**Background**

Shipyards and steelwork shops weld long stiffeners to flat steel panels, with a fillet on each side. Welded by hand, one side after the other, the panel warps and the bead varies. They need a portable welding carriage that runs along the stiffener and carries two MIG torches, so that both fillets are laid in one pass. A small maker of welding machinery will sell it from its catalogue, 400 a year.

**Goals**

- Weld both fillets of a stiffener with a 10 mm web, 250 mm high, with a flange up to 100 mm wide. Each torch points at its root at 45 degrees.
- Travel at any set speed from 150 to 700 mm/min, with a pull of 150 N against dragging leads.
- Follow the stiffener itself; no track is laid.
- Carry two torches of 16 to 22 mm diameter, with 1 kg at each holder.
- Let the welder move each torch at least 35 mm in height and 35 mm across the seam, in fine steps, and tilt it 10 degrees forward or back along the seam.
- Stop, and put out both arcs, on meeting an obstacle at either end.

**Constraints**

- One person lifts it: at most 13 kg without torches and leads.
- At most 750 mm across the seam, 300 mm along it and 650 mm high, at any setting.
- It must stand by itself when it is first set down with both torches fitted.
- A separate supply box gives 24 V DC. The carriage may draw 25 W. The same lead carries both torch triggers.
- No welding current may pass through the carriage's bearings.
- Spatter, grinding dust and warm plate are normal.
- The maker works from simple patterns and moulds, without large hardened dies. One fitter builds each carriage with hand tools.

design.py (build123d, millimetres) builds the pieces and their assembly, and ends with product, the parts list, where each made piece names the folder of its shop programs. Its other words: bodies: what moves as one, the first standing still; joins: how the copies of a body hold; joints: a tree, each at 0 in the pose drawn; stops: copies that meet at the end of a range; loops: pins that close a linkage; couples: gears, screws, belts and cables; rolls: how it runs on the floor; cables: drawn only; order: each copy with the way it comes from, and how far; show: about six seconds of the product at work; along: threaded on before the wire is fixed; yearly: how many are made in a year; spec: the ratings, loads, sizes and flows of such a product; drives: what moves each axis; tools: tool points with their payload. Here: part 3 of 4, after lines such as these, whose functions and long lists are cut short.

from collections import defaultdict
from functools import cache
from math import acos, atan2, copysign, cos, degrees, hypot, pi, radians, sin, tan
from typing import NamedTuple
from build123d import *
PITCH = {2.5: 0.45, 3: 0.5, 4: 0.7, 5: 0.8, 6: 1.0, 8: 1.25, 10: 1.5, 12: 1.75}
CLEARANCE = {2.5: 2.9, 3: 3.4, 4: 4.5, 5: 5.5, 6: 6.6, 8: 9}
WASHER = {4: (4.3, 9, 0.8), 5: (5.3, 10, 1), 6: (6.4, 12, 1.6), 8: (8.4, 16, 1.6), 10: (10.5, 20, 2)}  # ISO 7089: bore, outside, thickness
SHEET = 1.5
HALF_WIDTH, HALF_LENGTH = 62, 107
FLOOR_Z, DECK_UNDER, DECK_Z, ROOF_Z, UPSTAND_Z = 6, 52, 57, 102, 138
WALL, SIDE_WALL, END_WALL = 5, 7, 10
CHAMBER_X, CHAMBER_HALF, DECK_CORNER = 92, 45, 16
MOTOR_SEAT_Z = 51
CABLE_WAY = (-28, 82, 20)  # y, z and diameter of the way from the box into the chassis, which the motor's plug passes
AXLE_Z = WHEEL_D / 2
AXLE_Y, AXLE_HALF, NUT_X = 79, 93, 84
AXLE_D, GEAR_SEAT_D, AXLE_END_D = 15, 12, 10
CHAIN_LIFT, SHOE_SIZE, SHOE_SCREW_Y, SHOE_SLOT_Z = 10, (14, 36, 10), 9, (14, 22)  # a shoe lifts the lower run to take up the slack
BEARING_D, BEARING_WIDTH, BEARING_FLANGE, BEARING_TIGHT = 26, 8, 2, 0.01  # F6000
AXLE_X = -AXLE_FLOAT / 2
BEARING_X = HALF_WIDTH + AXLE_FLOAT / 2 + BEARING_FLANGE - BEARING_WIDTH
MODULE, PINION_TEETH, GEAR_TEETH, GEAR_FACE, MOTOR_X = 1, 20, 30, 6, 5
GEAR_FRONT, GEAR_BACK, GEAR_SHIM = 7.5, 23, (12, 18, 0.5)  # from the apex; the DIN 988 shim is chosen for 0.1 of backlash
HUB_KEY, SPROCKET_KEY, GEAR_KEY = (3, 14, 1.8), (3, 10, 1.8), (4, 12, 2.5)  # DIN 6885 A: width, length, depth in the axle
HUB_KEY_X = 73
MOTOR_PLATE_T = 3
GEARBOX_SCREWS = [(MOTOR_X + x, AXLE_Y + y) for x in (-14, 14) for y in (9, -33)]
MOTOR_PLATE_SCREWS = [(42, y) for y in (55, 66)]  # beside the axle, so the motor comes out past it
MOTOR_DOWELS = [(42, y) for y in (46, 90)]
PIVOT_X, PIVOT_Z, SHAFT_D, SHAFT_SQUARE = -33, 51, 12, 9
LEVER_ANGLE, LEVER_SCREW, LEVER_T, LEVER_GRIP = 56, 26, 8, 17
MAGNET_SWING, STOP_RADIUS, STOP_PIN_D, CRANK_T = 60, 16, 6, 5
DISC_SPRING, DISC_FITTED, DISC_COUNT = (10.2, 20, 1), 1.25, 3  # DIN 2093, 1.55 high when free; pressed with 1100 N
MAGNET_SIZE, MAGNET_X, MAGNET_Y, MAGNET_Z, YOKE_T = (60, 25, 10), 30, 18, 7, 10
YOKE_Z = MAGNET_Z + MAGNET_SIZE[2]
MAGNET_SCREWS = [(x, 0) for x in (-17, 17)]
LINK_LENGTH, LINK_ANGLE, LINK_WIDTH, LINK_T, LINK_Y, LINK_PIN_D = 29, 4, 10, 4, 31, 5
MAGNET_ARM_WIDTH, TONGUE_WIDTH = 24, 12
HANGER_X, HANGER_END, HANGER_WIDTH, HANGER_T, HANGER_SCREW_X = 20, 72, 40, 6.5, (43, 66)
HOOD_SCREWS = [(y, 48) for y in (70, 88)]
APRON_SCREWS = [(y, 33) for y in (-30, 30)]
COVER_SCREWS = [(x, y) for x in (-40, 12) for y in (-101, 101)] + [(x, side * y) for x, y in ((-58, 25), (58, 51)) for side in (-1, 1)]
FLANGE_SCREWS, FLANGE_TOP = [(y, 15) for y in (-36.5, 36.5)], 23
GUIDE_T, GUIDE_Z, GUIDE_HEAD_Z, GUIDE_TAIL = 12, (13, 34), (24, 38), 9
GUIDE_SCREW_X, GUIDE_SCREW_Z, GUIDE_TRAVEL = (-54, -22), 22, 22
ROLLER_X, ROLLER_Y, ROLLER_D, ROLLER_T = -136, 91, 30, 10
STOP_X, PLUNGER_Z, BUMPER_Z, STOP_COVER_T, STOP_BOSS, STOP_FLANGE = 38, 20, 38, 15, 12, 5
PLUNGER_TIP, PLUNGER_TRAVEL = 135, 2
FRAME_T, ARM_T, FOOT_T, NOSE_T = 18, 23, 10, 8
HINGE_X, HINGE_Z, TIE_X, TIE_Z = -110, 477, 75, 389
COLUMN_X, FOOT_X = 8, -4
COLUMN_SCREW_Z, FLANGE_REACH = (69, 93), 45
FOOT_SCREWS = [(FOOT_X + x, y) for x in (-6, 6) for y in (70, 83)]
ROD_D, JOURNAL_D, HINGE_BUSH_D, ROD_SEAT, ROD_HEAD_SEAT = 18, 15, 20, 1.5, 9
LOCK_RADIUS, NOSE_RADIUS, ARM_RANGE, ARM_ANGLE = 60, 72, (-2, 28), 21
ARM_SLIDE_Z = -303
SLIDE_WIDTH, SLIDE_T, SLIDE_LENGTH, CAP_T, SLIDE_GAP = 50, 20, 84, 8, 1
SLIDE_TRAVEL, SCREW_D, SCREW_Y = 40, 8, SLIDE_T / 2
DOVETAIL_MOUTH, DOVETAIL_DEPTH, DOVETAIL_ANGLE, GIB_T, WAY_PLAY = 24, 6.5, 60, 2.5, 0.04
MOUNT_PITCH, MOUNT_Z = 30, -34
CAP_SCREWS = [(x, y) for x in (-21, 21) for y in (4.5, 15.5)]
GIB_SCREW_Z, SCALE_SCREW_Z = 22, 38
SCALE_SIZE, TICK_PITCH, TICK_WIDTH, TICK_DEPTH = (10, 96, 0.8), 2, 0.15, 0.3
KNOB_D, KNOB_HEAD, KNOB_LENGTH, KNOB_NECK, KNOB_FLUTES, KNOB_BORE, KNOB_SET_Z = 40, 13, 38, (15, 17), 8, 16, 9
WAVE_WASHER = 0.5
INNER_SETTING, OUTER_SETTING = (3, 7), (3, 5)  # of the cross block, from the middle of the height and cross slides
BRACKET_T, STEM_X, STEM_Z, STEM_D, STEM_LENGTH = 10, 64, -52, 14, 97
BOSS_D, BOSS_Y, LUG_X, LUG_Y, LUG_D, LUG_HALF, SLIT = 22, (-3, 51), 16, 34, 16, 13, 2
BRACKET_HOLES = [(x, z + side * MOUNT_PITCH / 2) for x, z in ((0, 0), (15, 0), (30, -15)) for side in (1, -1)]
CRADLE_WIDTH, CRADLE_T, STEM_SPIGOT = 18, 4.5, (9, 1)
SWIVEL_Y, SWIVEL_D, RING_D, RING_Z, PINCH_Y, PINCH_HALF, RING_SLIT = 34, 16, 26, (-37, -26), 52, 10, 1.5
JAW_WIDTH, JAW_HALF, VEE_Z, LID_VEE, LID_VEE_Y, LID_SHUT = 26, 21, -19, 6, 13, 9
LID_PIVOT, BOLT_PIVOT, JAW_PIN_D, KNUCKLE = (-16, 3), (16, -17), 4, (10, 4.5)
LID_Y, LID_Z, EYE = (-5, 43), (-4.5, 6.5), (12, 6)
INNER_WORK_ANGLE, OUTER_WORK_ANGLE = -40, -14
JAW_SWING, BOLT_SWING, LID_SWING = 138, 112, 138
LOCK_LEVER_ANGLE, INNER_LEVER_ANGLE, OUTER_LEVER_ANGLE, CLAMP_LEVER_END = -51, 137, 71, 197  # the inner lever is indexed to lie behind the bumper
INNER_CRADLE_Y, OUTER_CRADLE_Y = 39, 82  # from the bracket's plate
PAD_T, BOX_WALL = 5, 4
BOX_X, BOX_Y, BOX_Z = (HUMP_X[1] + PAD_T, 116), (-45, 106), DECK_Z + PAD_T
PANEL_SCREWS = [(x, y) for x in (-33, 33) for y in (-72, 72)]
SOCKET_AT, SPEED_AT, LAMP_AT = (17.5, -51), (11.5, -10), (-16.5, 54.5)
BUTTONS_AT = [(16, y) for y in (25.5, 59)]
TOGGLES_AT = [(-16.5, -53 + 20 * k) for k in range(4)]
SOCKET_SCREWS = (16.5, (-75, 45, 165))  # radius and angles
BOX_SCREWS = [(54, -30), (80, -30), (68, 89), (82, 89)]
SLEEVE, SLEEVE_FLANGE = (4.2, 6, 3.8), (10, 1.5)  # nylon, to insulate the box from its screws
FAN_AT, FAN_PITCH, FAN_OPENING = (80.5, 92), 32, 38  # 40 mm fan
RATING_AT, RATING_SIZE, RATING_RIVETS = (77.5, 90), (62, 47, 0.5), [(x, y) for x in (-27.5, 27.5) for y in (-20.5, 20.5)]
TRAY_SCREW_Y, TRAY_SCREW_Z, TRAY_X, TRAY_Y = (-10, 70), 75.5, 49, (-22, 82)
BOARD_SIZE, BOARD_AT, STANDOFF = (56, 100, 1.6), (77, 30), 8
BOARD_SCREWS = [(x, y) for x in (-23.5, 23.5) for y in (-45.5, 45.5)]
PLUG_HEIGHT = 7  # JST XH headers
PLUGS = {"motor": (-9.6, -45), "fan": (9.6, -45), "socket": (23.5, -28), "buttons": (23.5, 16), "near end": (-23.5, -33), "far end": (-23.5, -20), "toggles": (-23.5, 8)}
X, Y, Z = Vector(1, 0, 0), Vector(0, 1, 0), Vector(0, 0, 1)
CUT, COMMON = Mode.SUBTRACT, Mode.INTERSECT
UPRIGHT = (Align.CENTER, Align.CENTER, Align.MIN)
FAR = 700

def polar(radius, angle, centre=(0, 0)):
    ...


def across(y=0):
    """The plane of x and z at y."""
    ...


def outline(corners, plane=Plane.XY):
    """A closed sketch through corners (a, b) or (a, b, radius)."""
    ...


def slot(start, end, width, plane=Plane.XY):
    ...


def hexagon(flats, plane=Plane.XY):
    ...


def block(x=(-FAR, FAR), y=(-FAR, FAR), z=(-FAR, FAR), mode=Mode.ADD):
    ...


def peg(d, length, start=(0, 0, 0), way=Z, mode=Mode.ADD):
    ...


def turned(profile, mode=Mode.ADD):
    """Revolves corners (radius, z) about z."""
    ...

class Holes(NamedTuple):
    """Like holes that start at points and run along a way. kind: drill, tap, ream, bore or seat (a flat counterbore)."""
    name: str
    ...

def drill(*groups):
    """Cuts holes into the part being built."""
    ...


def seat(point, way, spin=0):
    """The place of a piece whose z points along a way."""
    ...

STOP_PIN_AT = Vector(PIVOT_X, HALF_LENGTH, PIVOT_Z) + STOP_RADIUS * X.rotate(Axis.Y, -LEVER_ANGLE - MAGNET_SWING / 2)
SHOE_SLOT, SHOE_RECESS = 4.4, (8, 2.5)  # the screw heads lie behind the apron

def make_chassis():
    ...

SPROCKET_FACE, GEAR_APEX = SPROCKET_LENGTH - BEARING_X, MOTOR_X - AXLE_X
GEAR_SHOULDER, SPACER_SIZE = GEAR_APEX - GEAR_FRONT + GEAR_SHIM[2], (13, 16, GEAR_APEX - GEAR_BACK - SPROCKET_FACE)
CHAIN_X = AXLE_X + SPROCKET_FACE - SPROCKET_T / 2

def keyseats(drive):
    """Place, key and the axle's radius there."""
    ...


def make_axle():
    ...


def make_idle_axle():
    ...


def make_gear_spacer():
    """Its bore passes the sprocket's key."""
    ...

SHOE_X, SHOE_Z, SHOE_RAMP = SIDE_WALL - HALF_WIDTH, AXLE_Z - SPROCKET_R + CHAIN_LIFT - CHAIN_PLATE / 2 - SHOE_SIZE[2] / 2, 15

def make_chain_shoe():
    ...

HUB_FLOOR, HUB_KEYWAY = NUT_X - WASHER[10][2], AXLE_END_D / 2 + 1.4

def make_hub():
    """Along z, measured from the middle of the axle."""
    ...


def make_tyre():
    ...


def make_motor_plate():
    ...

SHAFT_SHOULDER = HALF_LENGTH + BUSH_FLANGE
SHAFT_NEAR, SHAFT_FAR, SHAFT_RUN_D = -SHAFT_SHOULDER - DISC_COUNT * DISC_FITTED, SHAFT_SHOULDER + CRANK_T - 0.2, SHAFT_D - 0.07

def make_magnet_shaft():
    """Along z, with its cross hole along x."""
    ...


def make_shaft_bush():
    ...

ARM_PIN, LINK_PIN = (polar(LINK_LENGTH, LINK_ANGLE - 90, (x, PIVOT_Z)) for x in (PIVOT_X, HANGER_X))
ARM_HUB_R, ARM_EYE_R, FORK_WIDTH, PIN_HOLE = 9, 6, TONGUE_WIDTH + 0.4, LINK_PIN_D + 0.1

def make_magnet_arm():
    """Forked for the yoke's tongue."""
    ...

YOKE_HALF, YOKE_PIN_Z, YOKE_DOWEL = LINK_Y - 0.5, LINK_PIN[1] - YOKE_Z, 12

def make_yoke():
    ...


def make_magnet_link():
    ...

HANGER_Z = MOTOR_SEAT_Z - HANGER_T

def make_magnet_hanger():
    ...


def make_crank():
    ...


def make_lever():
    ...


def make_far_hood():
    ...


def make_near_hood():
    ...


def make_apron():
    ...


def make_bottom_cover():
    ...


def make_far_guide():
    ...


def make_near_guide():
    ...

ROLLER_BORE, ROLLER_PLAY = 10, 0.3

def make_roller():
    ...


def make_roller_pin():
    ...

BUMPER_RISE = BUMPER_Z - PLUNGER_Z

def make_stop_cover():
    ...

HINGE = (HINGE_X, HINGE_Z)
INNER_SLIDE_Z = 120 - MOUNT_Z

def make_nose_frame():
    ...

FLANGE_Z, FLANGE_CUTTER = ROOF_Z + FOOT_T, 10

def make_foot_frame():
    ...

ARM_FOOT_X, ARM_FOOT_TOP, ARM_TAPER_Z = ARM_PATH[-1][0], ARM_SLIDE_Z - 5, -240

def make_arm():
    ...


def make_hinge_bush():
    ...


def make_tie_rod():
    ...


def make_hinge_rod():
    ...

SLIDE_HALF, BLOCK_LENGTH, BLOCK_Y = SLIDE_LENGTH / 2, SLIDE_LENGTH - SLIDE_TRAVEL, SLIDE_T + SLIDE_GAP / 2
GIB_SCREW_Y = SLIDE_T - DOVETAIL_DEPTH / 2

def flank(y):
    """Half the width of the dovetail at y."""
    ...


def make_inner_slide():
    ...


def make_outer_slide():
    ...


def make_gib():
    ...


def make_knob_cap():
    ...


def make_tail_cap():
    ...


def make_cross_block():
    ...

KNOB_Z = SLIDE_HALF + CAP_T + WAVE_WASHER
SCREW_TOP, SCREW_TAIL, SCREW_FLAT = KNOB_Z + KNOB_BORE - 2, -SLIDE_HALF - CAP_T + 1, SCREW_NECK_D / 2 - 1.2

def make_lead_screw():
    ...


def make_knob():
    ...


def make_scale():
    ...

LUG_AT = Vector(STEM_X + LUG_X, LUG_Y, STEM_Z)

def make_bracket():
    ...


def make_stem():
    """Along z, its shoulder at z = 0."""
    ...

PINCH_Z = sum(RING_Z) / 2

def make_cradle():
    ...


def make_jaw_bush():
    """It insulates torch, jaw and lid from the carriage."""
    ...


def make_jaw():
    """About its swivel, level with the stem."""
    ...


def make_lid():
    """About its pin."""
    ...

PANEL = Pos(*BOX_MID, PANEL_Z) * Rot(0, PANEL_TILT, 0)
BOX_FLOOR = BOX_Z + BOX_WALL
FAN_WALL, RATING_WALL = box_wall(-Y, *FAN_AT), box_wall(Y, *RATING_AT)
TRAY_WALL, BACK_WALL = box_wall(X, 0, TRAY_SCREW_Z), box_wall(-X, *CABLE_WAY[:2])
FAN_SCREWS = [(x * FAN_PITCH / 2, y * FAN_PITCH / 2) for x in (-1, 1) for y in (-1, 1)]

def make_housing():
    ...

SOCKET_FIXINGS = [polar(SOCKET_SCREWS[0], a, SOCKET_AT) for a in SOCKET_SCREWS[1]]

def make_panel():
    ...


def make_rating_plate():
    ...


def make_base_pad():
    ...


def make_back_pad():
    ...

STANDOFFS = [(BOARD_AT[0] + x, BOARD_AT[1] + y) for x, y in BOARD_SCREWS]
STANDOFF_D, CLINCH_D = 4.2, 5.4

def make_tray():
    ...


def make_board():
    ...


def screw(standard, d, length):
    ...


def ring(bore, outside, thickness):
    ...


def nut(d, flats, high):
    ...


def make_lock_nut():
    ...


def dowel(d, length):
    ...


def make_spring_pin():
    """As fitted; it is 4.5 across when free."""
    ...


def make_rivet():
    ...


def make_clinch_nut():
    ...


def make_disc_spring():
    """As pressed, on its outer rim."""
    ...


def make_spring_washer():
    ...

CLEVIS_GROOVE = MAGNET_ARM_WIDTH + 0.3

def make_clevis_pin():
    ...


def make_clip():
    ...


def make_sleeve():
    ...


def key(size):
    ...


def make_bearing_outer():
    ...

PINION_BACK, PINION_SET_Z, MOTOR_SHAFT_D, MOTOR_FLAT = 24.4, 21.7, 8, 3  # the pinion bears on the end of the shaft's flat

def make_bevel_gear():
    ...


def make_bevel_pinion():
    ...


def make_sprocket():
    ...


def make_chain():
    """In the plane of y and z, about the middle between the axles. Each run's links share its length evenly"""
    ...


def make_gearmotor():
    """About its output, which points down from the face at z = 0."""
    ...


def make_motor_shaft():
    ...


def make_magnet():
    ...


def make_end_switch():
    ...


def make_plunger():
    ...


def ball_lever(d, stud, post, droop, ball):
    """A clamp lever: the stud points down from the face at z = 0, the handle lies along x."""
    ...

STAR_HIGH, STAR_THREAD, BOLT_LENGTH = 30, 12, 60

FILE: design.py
def make_star_knob():
    with BuildPart() as part:
        with BuildSketch(Plane.XY.offset(STAR_HIGH - 12)) as star:
            Circle(20)
            with PolarLocations(23.2, 8):
                Circle(6.4, mode=CUT)
            fillet(star.vertices(), 2)
        extrude(amount=12)
        chamfer(part.edges().group_by(Axis.Z)[-1], 1)
        peg(21, STAR_HIGH - 12)
        for k in range(8):
            peg(12, STAR_HIGH - 12, (*polar(15.4, 45 * k), 0), mode=CUT)
        peg(6, STAR_HIGH, mode=CUT)
        peg(13, STAR_HIGH, Z * STAR_THREAD, mode=CUT)
    return part.part


def make_swing_bolt():
    with BuildPart() as part:
        peg(*EYE, -X * EYE[1] / 2, X)
        turned([(0, 0), (2.9, 0), (2.9, 8), (3, 8), (3, BOLT_LENGTH - 0.6), (2.4, BOLT_LENGTH), (0, BOLT_LENGTH)])
        peg(JAW_PIN_D + 0.1, 2 * EYE[1], -X * EYE[1], X, CUT)
    return part.part


PANEL_NUT, TOGGLE_DEEP, BUTTON_DEEP, SOCKET_DEEP, POT_DEEP = 2.4, 19, 21, 16, 13


def make_toggle():
    with BuildPart() as part:
        block((-10, 10), (-7, 7), (-TOGGLE_DEEP, -SHEET))
        turned([(0, -SHEET), (6, -SHEET), (6, 6), (2, 6), (2.4, 14), (2.9, 14.5), (2.9, 17.5, 2.4), (0, 17.5)])
    return part.part


def make_toggle_boot():
    with BuildPart() as part:
        turned([(6, PANEL_NUT), (7.2, PANEL_NUT), (7.2, 7.5, 1.5), (4.2, 9, 1), (3.4, 13), (2.38, 13), (2.1, 6.6), (6, 6.6)])
    return part.part


def make_button():
    with BuildPart() as part:
        turned([(0, -BUTTON_DEEP), (8, -BUTTON_DEEP), (8, -SHEET), (6, -SHEET), (6, 7), (3, 7), (3, 14), (0, 14)])
    return part.part


def make_button_boot():
    with BuildPart() as part:
        extrude(hexagon(16, Plane.XY.offset(PANEL_NUT)), 4.5)
        turned([(0, PANEL_NUT), (7.6, PANEL_NUT), (7.6, 9, 1.5), (5.4, 10), (5.2, 17.5, 4.6), (0, 17.5)])
        turned([(0, 0), (6, 0), (6, 7.4), (3.6, 7.4), (3.6, 14.2), (0, 14.2)], CUT)
    return part.part


def make_potentiometer():
    with BuildPart() as part:
        turned([(0, -POT_DEEP), (12, -POT_DEEP), (12, -SHEET), (4.5, -SHEET), (4.5, 6), (3.03, 6), (3.03, -8), (0, -8)])
    return part.part


def make_pot_shaft():
    with BuildPart() as part:
        peg(6, 28, -Z * 8)
    return part.part


def make_speed_knob():
    with BuildPart() as part:
        turned([(8, 1), (14.5, 1), (14.5, 7.5, 1), (10.2, 10), (8.8, 26, 1.2), (0, 26), (0, 20), (3, 20), (3, 7), (8, 7)])
        for k in range(10):
            peg(5, 17, (*polar(11.4, 36 * k + 18), 10.5), mode=CUT)
        block((9.2, 14.2), (-0.4, 0.4), (7, 10.6))
    return part.part


def make_socket():
    with BuildPart() as part:
        turned([(0, -SOCKET_DEEP), (12.5, -SOCKET_DEEP), (12.5, 0), (19.5, 0), (19.5, 3), (13.2, 3), (13.2, 11), (12, 11), (12, 1), (0, 1)])
        drill(Holes("screws", [(*polar(SOCKET_SCREWS[0], a), 3) for a in SOCKET_SCREWS[1]], -Z, 3.2, 3, mouth=5.6))
        with Locations((0, 0, 1), *((*polar(7, 60 * k), 1) for k in range(6))):
            Cylinder(1, 8, align=UPRIGHT)
    return part.part


def make_socket_cap():
    with BuildPart() as part:
        turned([(12.9, 3), (16, 3), (16, 5), (15.2, 5.5), (15.2, 13.5, 1.2), (12.5, 13.5), (12, 13), (0, 13), (0, 11), (12.9, 11)])
        extrude(outline([(14, 11), (14, 7), (20, 5, 1), (20, 0.2), (22, 0.2), (22, 7.5, 3)], Plane.XZ.rotated((0, 0, -40))), 4, both=True)
    return part.part


def make_lamp():
    with BuildPart() as part:
        turned([(0, 0), (2.9, 0), (2.9, 1), (2.5, 1), (2.5, 8.6, 2.4), (0, 8.6)])
        block((-1.5, 1.5), (-0.25, 0.25), (-4, 0))
    return part.part


FAN_T, GUARD_WIRE = 10, 1.4


def make_fan():
    with BuildPart() as part:
        with BuildSketch():
            RectangleRounded(40, 40, 3)
            Circle(FAN_OPENING / 2, mode=CUT)
            with Locations(*FAN_SCREWS):
                Circle(CLEARANCE[3] / 2, mode=CUT)
        extrude(amount=FAN_T)
        peg(20, FAN_T - 1, Z)
        for k in range(4):
            extrude(slot(polar(8, 90 * k), polar(18.4, 90 * k + 20), 2.4, Plane.XY.offset(FAN_T - 1.2)), 1.2, dir=Z)
        with PolarLocations(13.6, 7):
            add(Pos(0, 0, 4.6) * Rot(35, 0, 0) * Solid.make_box(8.6, 8, 0.8, Plane((-4.6, -4, -0.4))))
    return part.part


def make_fan_guard():
    with BuildPart() as part:
        with BuildSketch():
            for radius in (14, 9.5, 5):
                Circle(radius + GUARD_WIRE / 2)
                Circle(radius - GUARD_WIRE / 2, mode=CUT)
            for corner in FAN_SCREWS[:2]:
                add(slot(corner, (-corner[0], -corner[1]), GUARD_WIRE))
            with Locations(*FAN_SCREWS):
                Circle(3.1)
                Circle(1.7, mode=CUT)
        extrude(amount=GUARD_WIRE)
    return part.part


GROMMET_BORE, GROMMET_SLEEVE, TIE_WIDTH = 9.5, 7, 2.5


def make_grommet():
    """Slit, so that it goes round the leads once their plugs are through."""
    r = CABLE_WAY[2] / 2
    with BuildPart() as part:
        turned([(GROMMET_BORE / 2, GROMMET_SLEEVE), (r - 1, GROMMET_SLEEVE), (r - 0.3, GROMMET_SLEEVE - 2), (r - 0.3, 1), (r + 0.2, 0), (r + 0.2, -BOX_WALL), (r + 1.5, -BOX_WALL), (r + 1.5, -BOX_WALL - 2, 1),
                (GROMMET_BORE / 2, -BOX_WALL - 2)])
        block((-0.1, 0.1), (0, FAR), mode=CUT)
    return part.part


# ---------------------------------------------------------------- where each copy sits, what it moves with, and how it goes in

places, bodies = defaultdict(list), defaultdict(list, chassis=[])
joints, joins, couples, loops, stops, tools = [], [], [], [], [], []
HERE = Location()


def put(piece, at=HERE, body="chassis"):
    places[piece].append(at)
    bodies[body].append(copy := f"{piece}-{len(places[piece])}")
    return copy


def point(at, *local):
    return [round(v, 4) for v in (at * Pos(*local)).position]


def heading(at, way=Z):
    return [round(v, 6) for v in (at * Pos(way)).position - at.position]


def step(copies, way=Z, travel=30, at=HERE):
    return {"put": [copies] if isinstance(copies, str) else list(copies), "from": heading(at, way), "travel": travel}


def group(name, steps, way=Z, travel=30, at=HERE):
    return [{"group": name, "steps": steps}, step("@" + name, way, travel, at)]


def fasten(piece, seats, body="chassis", washer=0):
    """Like screws that go in the same way, each on its washer if a size is given."""
    lift = WASHER[washer][2] if washer else 0
    steps = [step([put(f"Washer M{washer}", at, body) for at in seats], Z, 5, seats[0])] if washer else []
    return steps + [step([put(piece, at * Pos(0, 0, lift), body) for at in seats], Z, int(piece.rpartition("x")[2]) + 2, seats[0])]


def joint(name, kind, on, at, way, **more):
    joints.append({"name": name, "type": kind, "on": on, "moves": name, "at": point(at, 0, 0, 0), "axis": heading(at, way), **more})


def along_axle(y, x=0, side=1):
    """z along the axle toward a side, x down to the keyways."""
    return Plane((AXLE_X + side * x, y, AXLE_Z), x_dir=-Z, z_dir=side * X).location


AXLES = (("drive axle", AXLE_Y), ("idle axle", -AXLE_Y))
MOTOR = Pos(MOTOR_X, AXLE_Y, MOTOR_SEAT_Z)
LEVER = Plane((PIVOT_X, SHAFT_SHOULDER + CRANK_T, PIVOT_Z), x_dir=X.rotate(Axis.Y, -LEVER_ANGLE), z_dir=Y).location
PIVOT = Plane((PIVOT_X, 0, PIVOT_Z), x_dir=-Z, z_dir=Y).location
ARM = Pos(HINGE_X, ARM_T - HALF_LENGTH, HINGE_Z) * Rot(0, ARM_ANGLE, 0)
PANEL_FACE = PANEL * Pos(0, 0, SHEET)
BOARD = Pos(*BOARD_AT, BOX_FLOOR + STANDOFF)


def fit_drive():
    steps = [{"put": [put("Chassis")]}]
    for side in (-1, 1):
        joins.append([copy := put("Shaft bush", seat((PIVOT_X, side * HALF_LENGTH, PIVOT_Z), -side * Y)), "Chassis-1", "press"])
        steps.append(step(copy, side * Y, 15))
    steps.append(step(put("Stop pin", seat(STOP_PIN_AT - (END_WALL + 0.5) * Y, Y)), Y, 12))
    joins.append(["Stop pin-1", "Chassis-1", "press"])
    for body, y in AXLES:
        joint(body, "hinge", "chassis", along_axle(y), Z)
        hubs = [put("Sprocket", along_axle(y, AXLE_X - CHAIN_X, -1), body)]
        axle_copy = put("Axle" if y > 0 else "Idle axle", along_axle(y), body)
        fitted = [{"put": [axle_copy]}]
        if y > 0:
            hubs += [put("Gear spacer", along_axle(y, SPROCKET_FACE), body), put("Bevel gear", along_axle(y, -GEAR_APEX, -1), body)]
            fitted += [step(put("Gear shim", along_axle(y, GEAR_SHOULDER - GEAR_SHIM[2]), body), -X, 95)]
        fitted += [step(put(f"Key {size[0]}x{size[0]}x{size[1]}", along_axle(y, x) * Pos(radius - size[2], 0, 0), body), -Z, 6) for x, size, radius in keyseats(y > 0)[2:]]
        steps += [{"put": hubs[:1], "path": [[3, 0, 0], [0, 0, -45]]}, *(step(hub, -Z, 45) for hub in hubs[1:]), *group(body + " with keys", fitted, X, 160)]
        for side in (1, -1):
            rings = [put("Bearing outer ring", along_axle(y, BEARING_X, side)), put("Bearing inner ring", along_axle(y, BEARING_X, side), body)]
            joins.extend([[rings[0], "Chassis-1", "press"], [rings[1], axle_copy, "press"]])
            steps.append(step(rings, side * X, 40))
    plate_z, apex = MOTOR_SEAT_Z - MOTOR_PLATE_T, Pos(MOTOR_X, AXLE_Y, AXLE_Z)
    motor = [{"put": [put("Gearmotor", MOTOR), put("Gearmotor output", MOTOR, "motor output")]},
             step(put("Bevel pinion", apex, "motor output"), -Z, 15),
             *fasten("Set screw M3x4", [apex * seat((MOTOR_FLAT + 4, 0, PINION_SET_Z), X)], "motor output"),
             step(put("Motor plate", Pos(0, 0, plate_z)), -Z, 20),
             *fasten("Cap screw M4x10", [seat((x, y, plate_z), -Z) for x, y in GEARBOX_SCREWS])]
    dowels = [put("Pull dowel", Pos(x, y, plate_z - 1)) for x, y in MOTOR_DOWELS]
    joins.extend([copy, "Chassis-1", "press"] for copy in dowels)
    # The motor goes up between the axles, along over the drive axle, and sideways into mesh.
    steps += [{"group": "motor unit", "steps": motor}, {"put": ["@motor unit"], "path": [[3.5, 0, 0], [0, 0, -1], [0, -38, 0], [0, 0, -90]]},
              *fasten("Cap screw M5x8", [seat((x, y, plate_z), -Z) for x, y in MOTOR_PLATE_SCREWS]), step(dowels, -Z, 50)]
    joint("motor output", "hinge", "chassis", MOTOR, Z)
    couples.extend([{"follows": "motor output", "drive": "drive axle", "ratio": GEAR_TEETH / PINION_TEETH, "between": ["Bevel pinion-1", "Bevel gear-1"]},
                    {"follows": "idle axle", "drive": "drive axle", "between": ["Sprocket-2", "Sprocket-1"], "belt": "Chain-1"}])
    # The chain is led round its sprockets and closed by a connecting link; it is drawn endless
    return steps + [{"put": [put("Chain", Pos(CHAIN_X, 0, AXLE_Z))], "in_place": "wound"}, step(put("Chain shoe", Pos(SHOE_X, 0, SHOE_Z)), -Z, 25),
                    *fasten("Button screw M4x16", [seat((SHOE_RECESS[1] - HALF_WIDTH, side * SHOE_SCREW_Y, SHOE_Z), -X) for side in (-1, 1)])]


def fit_magnet():
    body, yoke, rocker = "magnet", "magnet yoke", "magnet links"

    def along_y(at, y, way=Y):
        return Plane((at[0], y, at[1]), x_dir=X, z_dir=way).location

    steps = [{"put": [put("Magnet arm", HERE, body)], "path": [[3, 0, 0], [0, 0, -60]]}, step(put("Magnet shaft", PIVOT, body), Y, 225), step(put("Spring pin", Pos(PIVOT_X, 0, PIVOT_Z - ARM_HUB_R), body), -Z, 60)]
    joins.extend(["Spring pin-1", other, "press"] for other in ("Magnet arm-1", "Magnet shaft-1"))
    stack, end = (seat((PIVOT_X, y, PIVOT_Z), -Y) for y in (-SHAFT_SHOULDER, SHAFT_NEAR))
    steps += [step(put("Disc spring", stack * Pos(0, 0, (k + k % 2) * DISC_FITTED) * Rot(180 * (k % 2), 0, 0), body), -Y, 8) for k in range(DISC_COUNT)]
    steps += [step(put("Large washer M6", end, body), -Y, 5), *fasten("Cap screw M6x12", [end * Pos(0, 0, 1.6)], body), step(put("Magnet crank", LEVER * Rot(180, 0, 0), body), Y, 12)]
    magnets, top = [Pos(MAGNET_X, side * MAGNET_Y, MAGNET_Z) for side in (-1, 1)], (HANGER_X, PIVOT_Z)
    dowels = [put("Dowel 5x12", along_y(LINK_PIN, side * (LINK_Y + LINK_T), -side * Y), yoke) for side in (-1, 1)]
    links = [put("Magnet link", along_y(top, y) * Rot(0, 0, 90 - LINK_ANGLE), rocker) for y in (-LINK_Y - LINK_T, LINK_Y)]
    pin = put("Dowel 5x70", along_y(top, -LINK_Y - LINK_T), rocker)
    joins.extend([*([copy, "Magnet yoke-1", "press"] for copy in dowels), *([pin, copy, "press"] for copy in links)])
    steps += group("magnet block", [
        {"put": [put("Magnet yoke", Pos(0, 0, YOKE_Z), yoke)]}, step(dowels[0], -Y, 12), step(dowels[1], Y, 12), step([put("Magnet", at, yoke) for at in magnets], -Z, 15),
        *fasten("Countersunk screw M4x16", [at * seat((x, y, 0), -Z) for at in magnets for x, y in MAGNET_SCREWS], yoke),
        step(links[0], -Y, 10), step(pin, Y, 10), step(put("Magnet hanger"), Y, 60), step(links[1], Y, 10)], -Z, 70)
    clevis = along_y(ARM_PIN, -MAGNET_ARM_WIDTH / 2)
    steps += [step([put("Countersunk screw M4x12", seat((x, 0, HANGER_Z), -Z)) for x in HANGER_SCREW_X], -Z, 60),
              step(put("Clevis pin", clevis, body), -Y, 30), step(put("Clip", clevis * Pos(0, 0, CLEVIS_GROOVE) * Rot(0, 0, -90), body), -Z, 25)]
    joins.append(["Clip-1", "Clevis pin-1", "snap"])
    joint(body, "hinge", "chassis", PIVOT, -Z, range=[0, MAGNET_SWING], holds_by=["Disc spring-1", "Shaft bush-1"])
    joint(yoke, "hinge", body, along_y(ARM_PIN, 0), Z)
    joint(rocker, "hinge", "chassis", along_y(top, 0), -Z)
    loops.append({"between": [rocker, yoke], "at": point(along_y(LINK_PIN, LINK_Y + LINK_T / 2), 0, 0, 0), "axis": [0, 1, 0]})
    stops.extend({"joint": body, "at": at, "between": ["Magnet crank-1", "Stop pin-1"]} for at in (0, MAGNET_SWING))
    return steps


def fit_lever():
    return [step(put("Magnet lever", LEVER, "magnet"), Y, 20), *fasten("Lever screw M6x20", [LEVER * Pos(0, 0, LEVER_T - 0.05)], "magnet"),
            *fasten("Lever screw M6x12", [LEVER * Pos(LEVER_SCREW, 0, LEVER_T - 0.05)], "magnet")]


def fit_wheels():
    steps = []
    for side, piece in ((-1, "Near hood"), (1, "Far hood")):
        steps += [step(put(piece), -X, 40), *fasten("Button screw M4x8", [seat((-HALF_WIDTH - SHEET, side * y, z), -X) for y, z in HOOD_SCREWS])]
    for body, y in AXLES:
        for side in (-1, 1):
            at = along_axle(y, 0, side)
            hub, tyre = put("Wheel hub", at, body), put("Tyre", at, body)
            joins.append([tyre, hub, "overmould"])
            steps += [step(put("Key 3x3x14", at * Pos(AXLE_END_D / 2 - HUB_KEY[2], 0, HUB_KEY_X), body), -Z, 6),
                      *group(f"wheel {len(places['Tyre'])}", [{"put": [hub]}, step(tyre, Z, 25, at)], Z, 40, at),
                      step(put("Washer M10", at * Pos(0, 0, HUB_FLOOR), body), Z, 14, at), step(put("Nut M10", at * Pos(0, 0, NUT_X), body), Z, 12, at)]
    return steps + [step(put("Apron"), -X, 40), *fasten("Button screw M4x8", [seat((-HALF_WIDTH - SHEET, y, z), -X) for y, z in APRON_SCREWS])]

def fit_ends():
    steps = []
    for side, end in ((-1, "near"), (1, "far")):
        at = Plane((STOP_X, side * HALF_LENGTH, PLUNGER_Z), x_dir=-side * X, z_dir=side * Y).location
        switch, bumper = at * Pos(0, 0, STOP_COVER_T), at * Pos(0, BUMPER_RISE, 0)
        parts = [put("End switch", switch), put("End plunger", switch, f"{end} plunger")]
        joint(f"{end} plunger", "slide", "chassis", switch, -Z, range=[0, PLUNGER_TRAVEL])
        steps += [step(put("Switch cover", at), Z, 15, at), step(parts, Z, 30, at), *group(f"{end} bumper", [
            {"put": [put("Bumper screw", bumper * Pos(0, 0, PLUNGER_TIP - PLUNGER_TRAVEL - HALF_LENGTH - 5))]},
            step(put("Nut M5", bumper * Pos(0, 0, STOP_BOSS)), -Z, 25, at)], Z, 25, at)]
        body, roller = f"{end} guide", Pos(ROLLER_X, side * ROLLER_Y, GUIDE_HEAD_Z[0])
        guide, pin = put(f"{end.title()} guide arm", HERE, body), put("Roller pin", roller, body)
        joins.append([pin, guide, "press"])
        joint(body, "slide", "chassis", Pos(GUIDE_SCREW_X[0], side * HALF_LENGTH, GUIDE_SCREW_Z), -X, range=[0, GUIDE_TRAVEL], holds_by=[guide, "Chassis-1"])
        joint(f"{end} roller", "hinge", body, roller, Z)
        steps += group(f"{end} guide with roller", [{"put": [guide]}, step(put("Guide roller", roller * Pos(0, 0, -ROLLER_T - ROLLER_PLAY), f"{end} roller"), -Z, 15), step(pin, -Z, 30)], -X, 160)
        steps += fasten("Cap screw M5x20", [seat((x, side * (HALF_LENGTH + GUIDE_T), GUIDE_SCREW_Z), side * Y) for x in GUIDE_SCREW_X], washer=5)
        stops.extend({"joint": body, "at": at, "between": [guide, copy]} for at, copy in zip((0, GUIDE_TRAVEL), steps[-1]["put"]))
    return steps + [step(put("Bottom cover"), -Z, 25),
                    *fasten("Button screw M3x8", [seat((x, y, FLOOR_Z - SHEET), -Z) for x, y in COVER_SCREWS]),
                    *fasten("Pan screw M4x8", [seat((CHAMBER_X + SHEET, y, z), X) for y, z in FLANGE_SCREWS], washer=4)]


def fit_panel():
    speed, socket = PANEL_FACE * Pos(*SPEED_AT), PANEL_FACE * Pos(*SOCKET_AT)
    steps = [{"put": [put("Panel", PANEL)]}, step(put("Socket", socket), Z, 20, PANEL), *fasten("Socket screw M3x10", [PANEL_FACE * Pos(x, y, 2.95) for x, y in SOCKET_FIXINGS]),
             step([put("Lock nut M3", PANEL * Pos(*at) * Rot(0, 0, a + 30) * Rot(180, 0, 0)) for at, a in zip(SOCKET_FIXINGS, SOCKET_SCREWS[1])], -Z, 20, PANEL)]
    for piece, spots, boots in (("Toggle switch", TOGGLES_AT, ("Black boot", "Blue boot", "Blue boot", "Black boot")), ("Start button", BUTTONS_AT[:1], ["Button boot"]), ("Stop button", BUTTONS_AT[1:], ["Button boot"])):
        seats = [PANEL_FACE * Pos(*spot) for spot in spots]
        steps += [step([put(piece, at) for at in seats], -Z, 25, PANEL), step([put("Switch nut", at) for at in seats], Z, 20, PANEL), step([put(boot, at) for boot, at in zip(boots, seats)], Z, 20, PANEL)]
    joint("speed knob", "hinge", "chassis", speed, -Z, range=[-150, 150], holds_by=["Potentiometer shaft-1", "Potentiometer-1"])
    joins.extend([["Speed knob-1", "Potentiometer shaft-1", "press"], ["Socket cap-1", "Socket-1", "press"], ["Lamp-1", "Panel-1", "glue"]])
    return steps + [step([put("Potentiometer", speed), put("Potentiometer shaft", speed, "speed knob")], -Z, 25, PANEL), step(put("Potentiometer nut", speed), Z, 22, PANEL),
                    step(put("Speed knob", speed * Rot(0, 0, 20), "speed knob"), Z, 22, PANEL), step(put("Socket cap", socket), Z, 15, PANEL),
                    step(put("Lamp", PANEL_FACE * Pos(*LAMP_AT, -5.6)), -Z, 10, PANEL)]


def fit_box():
    rating, fan, front = RATING_WALL.location, FAN_WALL.location, TRAY_WALL.location
    flange = [front * Pos(y, 0, -BOX_WALL - SHEET) * Rot(180, 0, 0) for y in TRAY_SCREW_Y]
    standoffs, nuts = [put("Standoff", Pos(x, y, BOX_FLOOR)) for x, y in STANDOFFS], [put("Clinch nut", at) for at in flange]
    joins.extend([copy, "Board tray-1", "press"] for copy in standoffs + nuts)
    joins.extend([["Back pad-1", "Control housing-1", "glue"], ["Grommet-1", "Control housing-1", "press"]])
    return [step(put("Base pad", Pos(0, 0, DECK_Z)), Z, 10),
            *group("box", [{"put": [put("Control housing")]}, step(put("Back pad", BACK_WALL.location), -X, 15), step(put("Rating plate", rating), Z, 5, rating),
                           step([put("Rivet", rating * Pos(x, y, RATING_SIZE[2])) for x, y in RATING_RIVETS], Z, 10, rating)], X, 70),
            step([put("Insulating sleeve", Pos(x, y, BOX_FLOOR)) for x, y in BOX_SCREWS], Z, 8),
            *fasten("Button screw M4x16", [Pos(x, y, BOX_FLOOR + SLEEVE_FLANGE[1]) for x, y in BOX_SCREWS], washer=4), step(put("Grommet", BACK_WALL.location), X, 16),
            step(put("Fan", fan * Pos(0, 0, -BOX_WALL) * Rot(180, 0, 0)), -Z, 12, fan), step(put("Fan guard", fan), Z, 10, fan),
            *fasten("Pan screw M3x20", [fan * Pos(x, y, GUARD_WIRE) for x, y in FAN_SCREWS]),
            step([put("Lock nut M3", fan * Pos(x, y, -BOX_WALL - FAN_T) * Rot(180, 0, 0)) for x, y in FAN_SCREWS], -Z, 8, fan),
            {"put": [put("Cable tie", seat((BOX_X[0] + BOX_WALL + 2, *CABLE_WAY[:2]), X))], "in_place": "tied"},
            *group("tray with board", [{"put": [put("Board tray")]}, step(standoffs, -Z, 10), step(nuts, Z, 5, flange[0]), step(put("Control board", BOARD), Z, 15),
                                       *fasten("Pan screw M3x6", [BOARD * Pos(x, y, BOARD_SIZE[2]) for x, y in BOARD_SCREWS])], Z, 80),
            *fasten("Pan screw M4x10", [front * Pos(y, 0, 0) for y in TRAY_SCREW_Y], washer=4),
            *group("panel with controls", fit_panel(), Z, 40, PANEL), *fasten("Pan screw M4x8", [PANEL_FACE * Pos(x, y) for x, y in PANEL_SCREWS], washer=4)]


def fit_slide(name, at, hand, body):
    """Gib, caps, lead screw, knob and scale of a slide whose body and cross block are together."""
    knob, screw_at = name + " knob", at * Pos(0, SCREW_Y, 0)
    tail = at * Pos(0, 0, -SLIDE_HALF) * Rot(0, 180, 0)
    head = at * Pos(0, 0, SLIDE_HALF)
    scale_at = at * Plane((hand * SLIDE_WIDTH / 2, SCREW_Y, 0), x_dir=Y, z_dir=hand * X).location
    gib_tip = flank(GIB_SCREW_Y - 1.52) + GIB_T - 0.1
    caps, lead_screw, washer = [put("Tail cap", tail, body), put("Knob cap", head, body)], put("Lead screw", screw_at, knob), put("Wave washer", head * Pos(0, SCREW_Y, CAP_T), body)
    knob_copy = put("Slide knob", screw_at * Pos(0, 0, KNOB_Z), knob)
    steps = [step(put("Gib", at * Rot(0, 0 if hand > 0 else 180, 0), body), Z, 90, at),
             step(caps[0], Z, 10, tail), *fasten("Cap screw M3x10", [tail * Pos(x, y, CAP_T - 3.2) for x, y in CAP_SCREWS], body), step(lead_screw, Z, 100, at),
             step(caps[1], Z, 30, at), *fasten("Cap screw M3x10", [head * Pos(x, y, CAP_T - 3.2) for x, y in CAP_SCREWS], body), step(washer, Z, 20, at), step(knob_copy, Z, 20, at),
             *fasten("Set screw M4x5", [screw_at * seat((SCREW_FLAT + 5, 0, KNOB_Z + KNOB_SET_Z), X)], knob),
             *fasten("Gib screw M4x10", [at * seat((-hand * (gib_tip + 10), GIB_SCREW_Y, z), -hand * X) for z in (-GIB_SCREW_Z, GIB_SCREW_Z)], body),
             step(put("Scale", scale_at, body), Z, 5, scale_at), *fasten("Scale screw M2.5x4", [scale_at * Pos(0, y, SCALE_SIZE[2]) for y in (-SCALE_SCREW_Z, SCALE_SCREW_Z)], body)]
    return steps, caps, lead_screw, [washer, knob_copy]


def fit_slides(which, at, hand, setting, on):
    """A crossed pair. Returns its steps and the place of the cross slide."""
    height, cross = f"{which} height", f"{which} cross"
    centre = at * Pos(0, BLOCK_Y, setting[0])
    across_at = centre * Plane((-hand * setting[1], BLOCK_Y, 0), x_dir=hand * Z, z_dir=hand * X).location
    piece, block_copy = f"{which.title()} slide body", put("Cross block", centre, height)
    steps = [{"put": [put(piece, at, on)]}, step(block_copy, Z, 70, at)]
    for name, place, parent, body, offset, sense in ((height, at, on, on, setting[0], 1), (cross, across_at, height, cross, setting[1], -1)):
        if name == cross:
            steps.append(step(put(piece, place, body), Z, 80, place))
        more, caps, lead_screw, friction = fit_slide(name, place, hand, body)
        steps += more
        travel = [-SLIDE_TRAVEL / 2 - offset, SLIDE_TRAVEL / 2 - offset]
        feed = -PITCH[SCREW_D] / 360
        joint(name, "slide", parent, centre, Vector(heading(centre.inverse() * place)) * sense, range=travel)
        joint(name + " knob", "hinge", body, place * Pos(0, SCREW_Y, 0), Z, range=sorted(t / feed for t in travel), holds_by=friction)
        couples.append({"follows": name, "drive": name + " knob", "ratio": feed, "between": [block_copy, lead_screw]})
        stops.extend({"joint": name, "at": t, "between": [block_copy, cap_copy]} for t, cap_copy in zip(travel, caps))
    return steps, across_at


def fit_jaw(which, at):
    """Cradle, jaw, lid and swing bolt, on a stem whose shoulder is at a place."""
    work, travel, lid, bolt, star = (f"{which} {name}" for name in ("work angle", "travel angle", "lid", "swing bolt", "star knob"))
    swivel = at * Pos(0, SWIVEL_Y, 0)
    lid_at, bolt_at = (swivel * Pos(0, *pivot) * Rot(-LID_SHUT, 0, 0) for pivot in (LID_PIVOT, BOLT_PIVOT))
    star_at = bolt_at * Pos(0, 0, (bolt_at.inverse() * lid_at).position.Z + LID_Z[1])
    stem, cradle, jaw, lid_copy = put("Stem", at * Rot(-90, 0, 0), work), put("Cradle", at, work), put("Jaw", swivel, travel), put("Jaw lid", lid_at, lid)
    pins = [put("Dowel 4x26", swivel * seat((-JAW_WIDTH / 2, *pivot), X), travel) for pivot in (LID_PIVOT, BOLT_PIVOT)]
    washer, lock, knob = (put(piece, star_at * Pos(0, 0, k * WASHER[6][2]), star) for k, piece in enumerate(("Large washer M6", "Spring washer M6", "Star knob")))
    insulator = put("Jaw bush", swivel * seat((0, 0, RING_Z[1]), -Z), travel)
    joins.extend([[stem, cradle, "solder"], [insulator, jaw, "press"], *([pin, jaw, "press"] for pin in pins)])  # the solder keeps the screwed cradle from turning
    joint(travel, "hinge", work, swivel, Z, range=[-JAW_SWING, JAW_SWING], holds_by=[insulator, cradle])
    joint(star, "screw", bolt, star_at, Z, range=[0, 360 * 36], pitch=PITCH[6], comes_out=True, holds_by=[washer, lid_copy])
    joint(bolt, "hinge", travel, bolt_at, -X, range=[0, BOLT_SWING], after={star: 360 * 8, **({"inner height knob": -360 * 12} if which == "inner" else {})}, holds_by=[washer, lid_copy])
    joint(lid, "hinge", travel, lid_at, X, range=[0, LID_SWING], after={star: 360 * 8, bolt: 80}, holds_by=[lid_copy, washer])
    stops.append({"joint": lid, "at": 0, "between": [lid_copy, jaw]})
    tools.append({"on": jaw, "at": point(swivel, 0, 0, VEE_Z + 13), "payload_kg": 1})
    return stem, [{"put": [cradle]}, step(stem, -Y, 10, at), *fasten("Countersunk screw M6x12", [at * seat((0, CRADLE_T - 0.03, 0), Y)], work),
                  *group(f"{which} jaw", [{"put": [jaw]}, step(insulator, -Z, 15, at), step(put("Swing bolt", bolt_at, bolt), Y, 20, at), step(pins[1], X, 30, at), step(lid_copy, Z, 50, lid_at), step(pins[0], X, 30, at),
                                          step(washer, Z, 45, star_at), step(lock, Z, 45, star_at), step(knob, Z, 45, star_at)], Z, 30, at),
                  *fasten("Cap screw M5x20", [at * seat((PINCH_HALF, PINCH_Y, PINCH_Z), X)], work, 5)]


def fit_holder(which, slide_at, hand, angle, reach, lever_angle):
    """The bracket on a cross slide, and the holder in it. Returns the steps for each."""
    cross, work, clamp = (f"{which} {name}" for name in ("cross", "work angle", "stem clamp"))
    level = slide_at * Plane((0, 0, MOUNT_Z), x_dir=hand * Z, z_dir=hand * X).location  # x and z along the cross and height slides, y away from the slide
    at = level * (Pos(0, BRACKET_T, 0) * Rot(0, 0, 180) if hand > 0 else HERE)
    bracket, lug = put("Torch bracket", at, cross), at * Pos(LUG_AT + Z * LUG_HALF)
    holder = level * Pos(-hand * STEM_X, reach, STEM_Z) * Rot(0, angle, 0)
    stem, steps = fit_jaw(which, holder)
    washer, lever = put("Washer M6", lug, cross), put("Clamp lever", lug * Pos(0, 0, WASHER[6][2]) * Rot(0, 0, lever_angle), clamp)
    joint(clamp, "screw", cross, lug, Z, range=[0, min(80, CLAMP_LEVER_END - lever_angle)], pitch=PITCH[6], holds_by=[lever, washer])
    # The stem also slides in its clamp, to stagger the torches; only its turn is given
    joint(work, "hinge", cross, holder, Y, after={clamp: 60}, holds_by=[stem, bracket])
    return [step(bracket, Y, 20, level), *fasten("Cap screw M5x20", [level * seat((0, BRACKET_T, z), Y) for _, z in BRACKET_HOLES[:2]], cross, 5),
            step(washer, Z, 5, lug), step(lever, Z, 30, lug), *group(f"{which} holder", steps, Y, STEM_LENGTH, level)]


def fit_arch():
    near, far = -HALF_LENGTH - FRAME_T, HALF_LENGTH
    axes = ((TIE_X, TIE_Z), HINGE)

    def foot(rows):
        return [seat((COLUMN_X + x * MOUNT_PITCH / 2, -HALF_LENGTH - FOOT_T, z), -Y) for x in (-1, 1) for z in rows]

    steps = [step(put("Nose frame", Pos(0, near, 0)), -Y, 30), *fasten("Cap screw M5x20", foot(COLUMN_SCREW_Z), washer=5)]
    slides, cross_at = fit_slides("inner", Pos(COLUMN_X, -HALF_LENGTH, INNER_SLIDE_Z), 1, INNER_SETTING, "chassis")
    steps += [*group("inner head", slides + fit_holder("inner", cross_at, 1, INNER_WORK_ANGLE, INNER_CRADLE_Y, INNER_LEVER_ANGLE), Z, 110), *fasten("Cap screw M5x20", foot([INNER_SLIDE_Z + MOUNT_Z]), washer=5)]
    rods = [put(piece, Plane((x, -HALF_LENGTH - ROD_SEAT, z), x_dir=X, z_dir=Y).location) for piece, (x, z) in zip(("Tie rod", "Hinge rod"), axes)]
    body = "arch hinge"
    lock = ARM * across(-ARM_T - NOSE_T).location * Pos(-LOCK_RADIUS, 0)
    joins.append(["Hinge bush-1", "Outer arm-1", "press"])
    steps += [step(rods[0], Y, 10), *group("arm on its rod", [{"put": [put("Outer arm", ARM, body)]}, step(put("Hinge bush", ARM * seat((0, -0.1, 0), -Y), body), Y, 25), step(rods[1], Y, 30)], Y, 10),
              *fasten("Cap screw M8x20", [seat((x, near + ROD_HEAD_SEAT, z), -Y) for x, z in axes]),
              step(put("Lock washer", lock, body), -Y, 5), step(put("Lock lever", lock * Pos(0, 0, 2) * Rot(0, 0, LOCK_LEVER_ANGLE), "arch lock"), -Y, 35),
              step(put("Foot frame", Pos(0, far, 0)), Y, 60), *({"put": s["put"], "path": [[0, 0, 22], [0, -40, 0]]} for s in fasten("Cap screw M5x20", [Pos(x, y, FLANGE_Z) for x, y in FOOT_SCREWS], washer=5)),
              *fasten("Cap screw M8x20", [seat((x, far - ROD_HEAD_SEAT, z), Y) for x, z in axes])]
    joint(body, "hinge", "chassis", ARM, Y, range=[a - ARM_ANGLE for a in ARM_RANGE], after={"arch lock": 90}, holds_by=["Outer arm-1", "Nose frame-1"])
    joint("arch lock", "screw", body, lock, Z, range=[0, 360 * 13], pitch=PITCH[8], comes_out=True, holds_by=["Lock lever-1", "Lock washer-1"])
    stops.extend({"joint": body, "at": a - ARM_ANGLE, "between": ["Lock lever-1", "Nose frame-1"]} for a in ARM_RANGE)
    slide_at = ARM * Pos(ARM_FOOT_X, 0, ARM_SLIDE_Z)
    slides, cross_at = fit_slides("outer", slide_at, -1, OUTER_SETTING, body)
    return steps + [*group("outer head", slides + fit_holder("outer", cross_at, -1, OUTER_WORK_ANGLE, OUTER_CRADLE_Y, OUTER_LEVER_ANGLE), Y, 30),
                    *fasten("Cap screw M5x20", [slide_at * seat((x * MOUNT_PITCH / 2, -FOOT_T, MOUNT_Z), -Y) for x in (-1, 1)], body, 5)]


order = fit_drive() + fit_magnet() + fit_wheels() + fit_ends() + fit_box() + fit_arch() + fit_lever()
PARENT = {j["moves"]: j["on"] for j in joints}


def depth_of(body):
    return 1 + depth_of(PARENT[body]) if body in PARENT else 0


LOOP_RADIUS = 9


def wire(d, *route, finish="black rubber"):
    return {"d": d, "finish": finish, "through": [["chassis", [round(v, 2) for v in at], [round(v, 3) for v in Vector(way).normalized()]] for at, way in route]}


def plug(name, aside=0):
    return (BOARD * Pos(*PLUGS[name]) * Pos(0, aside, BOARD_SIZE[2] + PLUG_HEIGHT)).position, -Z


def terminal(spot, depth):
    return (PANEL_FACE * Pos(*spot, -depth)).position, -Plane(PANEL).z_dir


def panel_lead(d, spot, depth, header, aside, x, y, finish="grey plastic"):
    """With a service loop that turns back at x, y, so the panel lifts 80 or more before it is unplugged."""
    start, end, r = terminal(spot, depth), plug(header, aside), LOOP_RADIUS
    way = Y * copysign(1, y - start[0].Y)
    turn = Vector(x, y, start[0].Z - 2 * r)
    return wire(d, start, (start[0] + (way + start[1]) * r, way), (turn + Z * r, way), (turn + way * r, -Z), (turn - Z * r, -way), (end[0] + (way + Z) * r, -way), end, finish=finish)


def through_grommet(y, z):
    return [((x, CABLE_WAY[0] + y, CABLE_WAY[1] + z), X) for x in (BOX_X[0] - GROMMET_SLEEVE - 1, BOX_X[0] + BOX_WALL + 3 + TIE_WIDTH)]


def end_switch_lead(side):
    """From the back of the switch, up between the end wall and the axle."""
    return [((STOP_X, side * (HALF_LENGTH - END_WALL), PLUNGER_Z), -side * Y), ((STOP_X - 0.5, side * 88.7, 28.5), (-0.15, 0, 1))]


if __name__ == "__main__":
    shape = {
        "Chassis": make_chassis(),
        "Nose frame": make_nose_frame(),
        "Foot frame": make_foot_frame(),
        "Outer arm": make_arm(),
        "Control housing": make_housing(),
        "Near guide arm": make_near_guide(),
        "Far guide arm": make_far_guide(),
        "Switch cover": make_stop_cover(),
        "Magnet lever": make_lever(),
        "Torch bracket": make_bracket(),
        "Tie rod": make_tie_rod(),
        "Hinge rod": make_hinge_rod(),
        "Hinge bush": make_hinge_bush(),
        "Axle": make_axle(),
        "Idle axle": make_idle_axle(),
        "Gear spacer": make_gear_spacer(),
        "Chain shoe": make_chain_shoe(),
        "Wheel hub": make_hub(),
        "Tyre": make_tyre(),
        "Motor plate": make_motor_plate(),
        "Magnet shaft": make_magnet_shaft(),
        "Shaft bush": make_shaft_bush(),
        "Magnet arm": make_magnet_arm(),
        "Magnet yoke": make_yoke(),
        "Magnet link": make_magnet_link(),
        "Magnet hanger": make_magnet_hanger(),
        "Magnet crank": make_crank(),
        "Near hood": make_near_hood(),
        "Far hood": make_far_hood(),
        "Apron": make_apron(),
        "Bottom cover": make_bottom_cover(),
        "Guide roller": make_roller(),
        "Roller pin": make_roller_pin(),
        "Inner slide body": make_inner_slide(),
        "Outer slide body": make_outer_slide(),
        "Knob cap": make_knob_cap(),
        "Tail cap": make_tail_cap(),
        "Gib": make_gib(),
        "Cross block": make_cross_block(),
        "Lead screw": make_lead_screw(),
        "Slide knob": make_knob(),
        "Scale": make_scale(),
        "Stem": make_stem(),
        "Cradle": make_cradle(),
        "Jaw": make_jaw(),
        "Jaw bush": make_jaw_bush(),
        "Jaw lid": make_lid(),
        "Panel": make_panel(),
        "Rating plate": make_rating_plate(),
        "Base pad": make_base_pad(),
        "Back pad": make_back_pad(),
        "Board tray": make_tray(),
        "Control board": make_board(),
        "Gearmotor": make_gearmotor(),
        "Gearmotor output": make_motor_shaft(),
        "Bevel pinion": make_bevel_pinion(),
        "Bevel gear": make_bevel_gear(),
        "Gear shim": ring(*GEAR_SHIM),
        "Sprocket": make_sprocket(),
        "Chain": make_chain(),
        "Bearing outer ring": make_bearing_outer(),
        "Bearing inner ring": ring(AXLE_END_D, 15.1, BEARING_WIDTH),
        "Key 3x3x10": key(SPROCKET_KEY),
        "Key 3x3x14": key(HUB_KEY),
        "Key 4x4x12": key(GEAR_KEY),
        "Magnet": make_magnet(),
        "Disc spring": make_disc_spring(),
        "Clevis pin": make_clevis_pin(),
        "Clip": make_clip(),
        "End switch": make_end_switch(),
        "End plunger": make_plunger(),
        "Lock lever": ball_lever(8, 25, 9, 0, 13),
        "Clamp lever": ball_lever(6, 26, 13, 5, 14.6),
        "Star knob": make_star_knob(),
        "Swing bolt": make_swing_bolt(),
        "Toggle switch": make_toggle(),
        "Black boot": make_toggle_boot(),
        "Blue boot": make_toggle_boot(),
        "Start button": make_button(),
        "Stop button": make_button(),
        "Button boot": make_button_boot(),
        "Switch nut": nut(12, 15, PANEL_NUT),
        "Potentiometer": make_potentiometer(),
        "Potentiometer shaft": make_pot_shaft(),
        "Potentiometer nut": nut(9, 12, 2),
        "Speed knob": make_speed_knob(),
        "Socket": make_socket(),
        "Socket cap": make_socket_cap(),
        "Lamp": make_lamp(),
        "Fan": make_fan(),
        "Fan guard": make_fan_guard(),
        "Lock nut M3": make_lock_nut(),
        "Grommet": make_grommet(),
        "Insulating sleeve": make_sleeve(),
        "Cable tie": ring(8.5, 10.5, TIE_WIDTH),
        "Standoff": ring(3, STANDOFF_D, STANDOFF),
        "Clinch nut": make_clinch_nut(),
        "Rivet": make_rivet(),
        "Stop pin": dowel(STOP_PIN_D, 16),
        "Pull dowel": dowel(4, 10),
        "Spring pin": make_spring_pin(),
        "Dowel 4x26": dowel(JAW_PIN_D, JAW_WIDTH),
        "Dowel 5x12": dowel(LINK_PIN_D, YOKE_DOWEL),
        "Dowel 5x70": dowel(LINK_PIN_D, 2 * (LINK_Y + LINK_T)),
        "Bumper screw": screw("ISO4762", 5, 30),
        "Nut M5": nut(5, 8, 4.7),
        "Nut M10": nut(10, 16, 8.4),
        "Washer M4": ring(*WASHER[4]),
        "Washer M5": ring(*WASHER[5]),
        "Washer M6": ring(*WASHER[6]),
        "Washer M10": ring(*WASHER[10]),
        "Large washer M6": ring(6.4, 18, 1.6),
        "Spring washer M6": make_spring_washer(),
        "Lock washer": ring(8.4, 21, 2),
        "Wave washer": ring(8.4, 16, WAVE_WASHER),
        "Button screw M3x8": screw("ISO7380", 3, 8),
        "Button screw M4x8": screw("ISO7380", 4, 8),
        "Button screw M4x16": screw("ISO7380", 4, 16),
        "Cap screw M3x10": screw("ISO4762", 3, 10),
        "Cap screw M4x10": screw("ISO4762", 4, 10),
        "Cap screw M5x8": screw("ISO4762", 5, 8),
        "Cap screw M5x20": screw("ISO4762", 5, 20),
        "Cap screw M6x12": screw("ISO4762", 6, 12),
        "Cap screw M8x20": screw("ISO4762", 8, 20),
        "Countersunk screw M4x16": screw("ISO10642", 4, 16),
        "Countersunk screw M4x12": screw("ISO10642", 4, 12),
        "Countersunk screw M6x12": screw("ISO10642", 6, 12),
        "Gib screw M4x10": screw("ISO4026", 4, 10),
        "Socket screw M3x10": screw("ISO7046", 3, 10),
        "Lever screw M6x20": screw("ISO7046", 6, 20),
        "Lever screw M6x12": screw("ISO7046", 6, 12),
        "Scale screw M2.5x4": screw("wafer", 2.5, 4),
        "Pan screw M3x6": screw("ISO7045", 3, 6),
        "Pan screw M3x20": screw("ISO7045", 3, 20),
        "Pan screw M4x8": screw("ISO7045", 4, 8),
        "Pan screw M4x10": screw("ISO7045", 4, 10),
        "Set screw M3x4": screw("ISO4026", 3, 4),
        "Set screw M4x5": screw("ISO4026", 4, 5),
    }
    assembly = Compound(children=[
        *[at * shape["Chassis"] for at in places["Chassis"]],  # Chassis
        *[at * shape["Nose frame"] for at in places["Nose frame"]],  # Nose frame
        *[at * shape["Foot frame"] for at in places["Foot frame"]],  # Foot frame
        *[at * shape["Outer arm"] for at in places["Outer arm"]],  # Outer arm
        *[at * shape["Control housing"] for at in places["Control housing"]],  # Control housing
        *[at * shape["Near guide arm"] for at in places["Near guide arm"]],  # Near guide arm
        *[at * shape["Far guide arm"] for at in places["Far guide arm"]],  # Far guide arm
        *[at * shape["Switch cover"] for at in places["Switch cover"]],  # Switch cover
        *[at * shape["Magnet lever"] for at in places["Magnet lever"]],  # Magnet lever
        *[at * shape["Torch bracket"] for at in places["Torch bracket"]],  # Torch bracket
        *[at * shape["Tie rod"] for at in places["Tie rod"]],  # Tie rod
        *[at * shape["Hinge rod"] for at in places["Hinge rod"]],  # Hinge rod
        *[at * shape["Hinge bush"] for at in places["Hinge bush"]],  # Hinge bush
        *[at * shape["Axle"] for at in places["Axle"]],  # Axle
        *[at * shape["Idle axle"] for at in places["Idle axle"]],  # Idle axle
        *[at * shape["Gear spacer"] for at in places["Gear spacer"]],  # Gear spacer
        *[at * shape["Chain shoe"] for at in places["Chain shoe"]],  # Chain shoe
        *[at * shape["Wheel hub"] for at in places["Wheel hub"]],  # Wheel hub
        *[at * shape["Tyre"] for at in places["Tyre"]],  # Tyre
        *[at * shape["Motor plate"] for at in places["Motor plate"]],  # Motor plate
        *[at * shape["Magnet shaft"] for at in places["Magnet shaft"]],  # Magnet shaft
        *[at * shape["Shaft bush"] for at in places["Shaft bush"]],  # Shaft bush
        *[at * shape["Magnet arm"] for at in places["Magnet arm"]],  # Magnet arm
        *[at * shape["Magnet yoke"] for at in places["Magnet yoke"]],  # Magnet yoke
        *[at * shape["Magnet link"] for at in places["Magnet link"]],  # Magnet link
        *[at * shape["Magnet hanger"] for at in places["Magnet hanger"]],  # Magnet hanger
        *[at * shape["Magnet crank"] for at in places["Magnet crank"]],  # Magnet crank
        *[at * shape["Near hood"] for at in places["Near hood"]],  # Near hood
        *[at * shape["Far hood"] for at in places["Far hood"]],  # Far hood
        *[at * shape["Apron"] for at in places["Apron"]],  # Apron
        *[at * shape["Bottom cover"] for at in places["Bottom cover"]],  # Bottom cover
        *[at * shape["Guide roller"] for at in places["Guide roller"]],  # Guide roller
        *[at * shape["Roller pin"] for at in places["Roller pin"]],  # Roller pin
        *[at * shape["Inner slide body"] for at in places["Inner slide body"]],  # Inner slide body
        *[at * shape["Outer slide body"] for at in places["Outer slide body"]],  # Outer slide body
        *[at * shape["Knob cap"] for at in places["Knob cap"]],  # Knob cap
        *[at * shape["Tail cap"] for at in places["Tail cap"]],  # Tail cap
        *[at * shape["Gib"] for at in places["Gib"]],  # Gib
        *[at * shape["Cross block"] for at in places["Cross block"]],  # Cross block
        *[at * shape["Lead screw"] for at in places["Lead screw"]],  # Lead screw
        *[at * shape["Slide knob"] for at in places["Slide knob"]],  # Slide knob
        *[at * shape["Scale"] for at in places["Scale"]],  # Scale
        *[at * shape["Stem"] for at in places["Stem"]],  # Stem
        *[at * shape["Cradle"] for at in places["Cradle"]],  # Cradle
        *[at * shape["Jaw"] for at in places["Jaw"]],  # Jaw
        *[at * shape["Jaw bush"] for at in places["Jaw bush"]],  # Jaw bush
        *[at * shape["Jaw lid"] for at in places["Jaw lid"]],  # Jaw lid
        *[at * shape["Panel"] for at in places["Panel"]],  # Panel
        *[at * shape["Rating plate"] for at in places["Rating plate"]],  # Rating plate
        *[at * shape["Base pad"] for at in places["Base pad"]],  # Base pad
        *[at * shape["Back pad"] for at in places["Back pad"]],  # Back pad
        *[at * shape["Board tray"] for at in places["Board tray"]],  # Board tray
        *[at * shape["Control board"] for at in places["Control board"]],  # Control board
        *[at * shape["Gearmotor"] for at in places["Gearmotor"]],  # Gearmotor
        *[at * shape["Gearmotor output"] for at in places["Gearmotor output"]],  # Gearmotor output
        *[at * shape["Bevel pinion"] for at in places["Bevel pinion"]],  # Bevel pinion
        *[at * shape["Bevel gear"] for at in places["Bevel gear"]],  # Bevel gear
        *[at * shape["Gear shim"] for at in places["Gear shim"]],  # Gear shim
        *[at * shape["Sprocket"] for at in places["Sprocket"]],  # Sprocket
        *[at * shape["Chain"] for at in places["Chain"]],  # Chain
        *[at * shape["Bearing outer ring"] for at in places["Bearing outer ring"]],  # Bearing outer ring
        *[at * shape["Bearing inner ring"] for at in places["Bearing inner ring"]],  # Bearing inner ring
        *[at * shape["Key 3x3x10"] for at in places["Key 3x3x10"]],  # Key 3x3x10
        *[at * shape["Key 3x3x14"] for at in places["Key 3x3x14"]],  # Key 3x3x14
        *[at * shape["Key 4x4x12"] for at in places["Key 4x4x12"]],  # Key 4x4x12
        *[at * shape["Magnet"] for at in places["Magnet"]],  # Magnet
        *[at * shape["Disc spring"] for at in places["Disc spring"]],  # Disc spring
        *[at * shape["Clevis pin"] for at in places["Clevis pin"]],  # Clevis pin
        *[at * shape["Clip"] for at in places["Clip"]],  # Clip
        *[at * shape["End switch"] for at in places["End switch"]],  # End switch
        *[at * shape["End plunger"] for at in places["End plunger"]],  # End plunger
        *[at * shape["Lock lever"] for at in places["Lock lever"]],  # Lock lever
        *[at * shape["Clamp lever"] for at in places["Clamp lever"]],  # Clamp lever
        *[at * shape["Star knob"] for at in places["Star knob"]],  # Star knob
        *[at * shape["Swing bolt"] for at in places["Swing bolt"]],  # Swing bolt
        *[at * shape["Toggle switch"] for at in places["Toggle switch"]],  # Toggle switch
        *[at * shape["Black boot"] for at in places["Black boot"]],  # Black boot
        *[at * shape["Blue boot"] for at in places["Blue boot"]],  # Blue boot
        *[at * shape["Start button"] for at in places["Start button"]],  # Start button
        *[at * shape["Stop button"] for at in places["Stop button"]],  # Stop button
        *[at * shape["Button boot"] for at in places["Button boot"]],  # Button boot
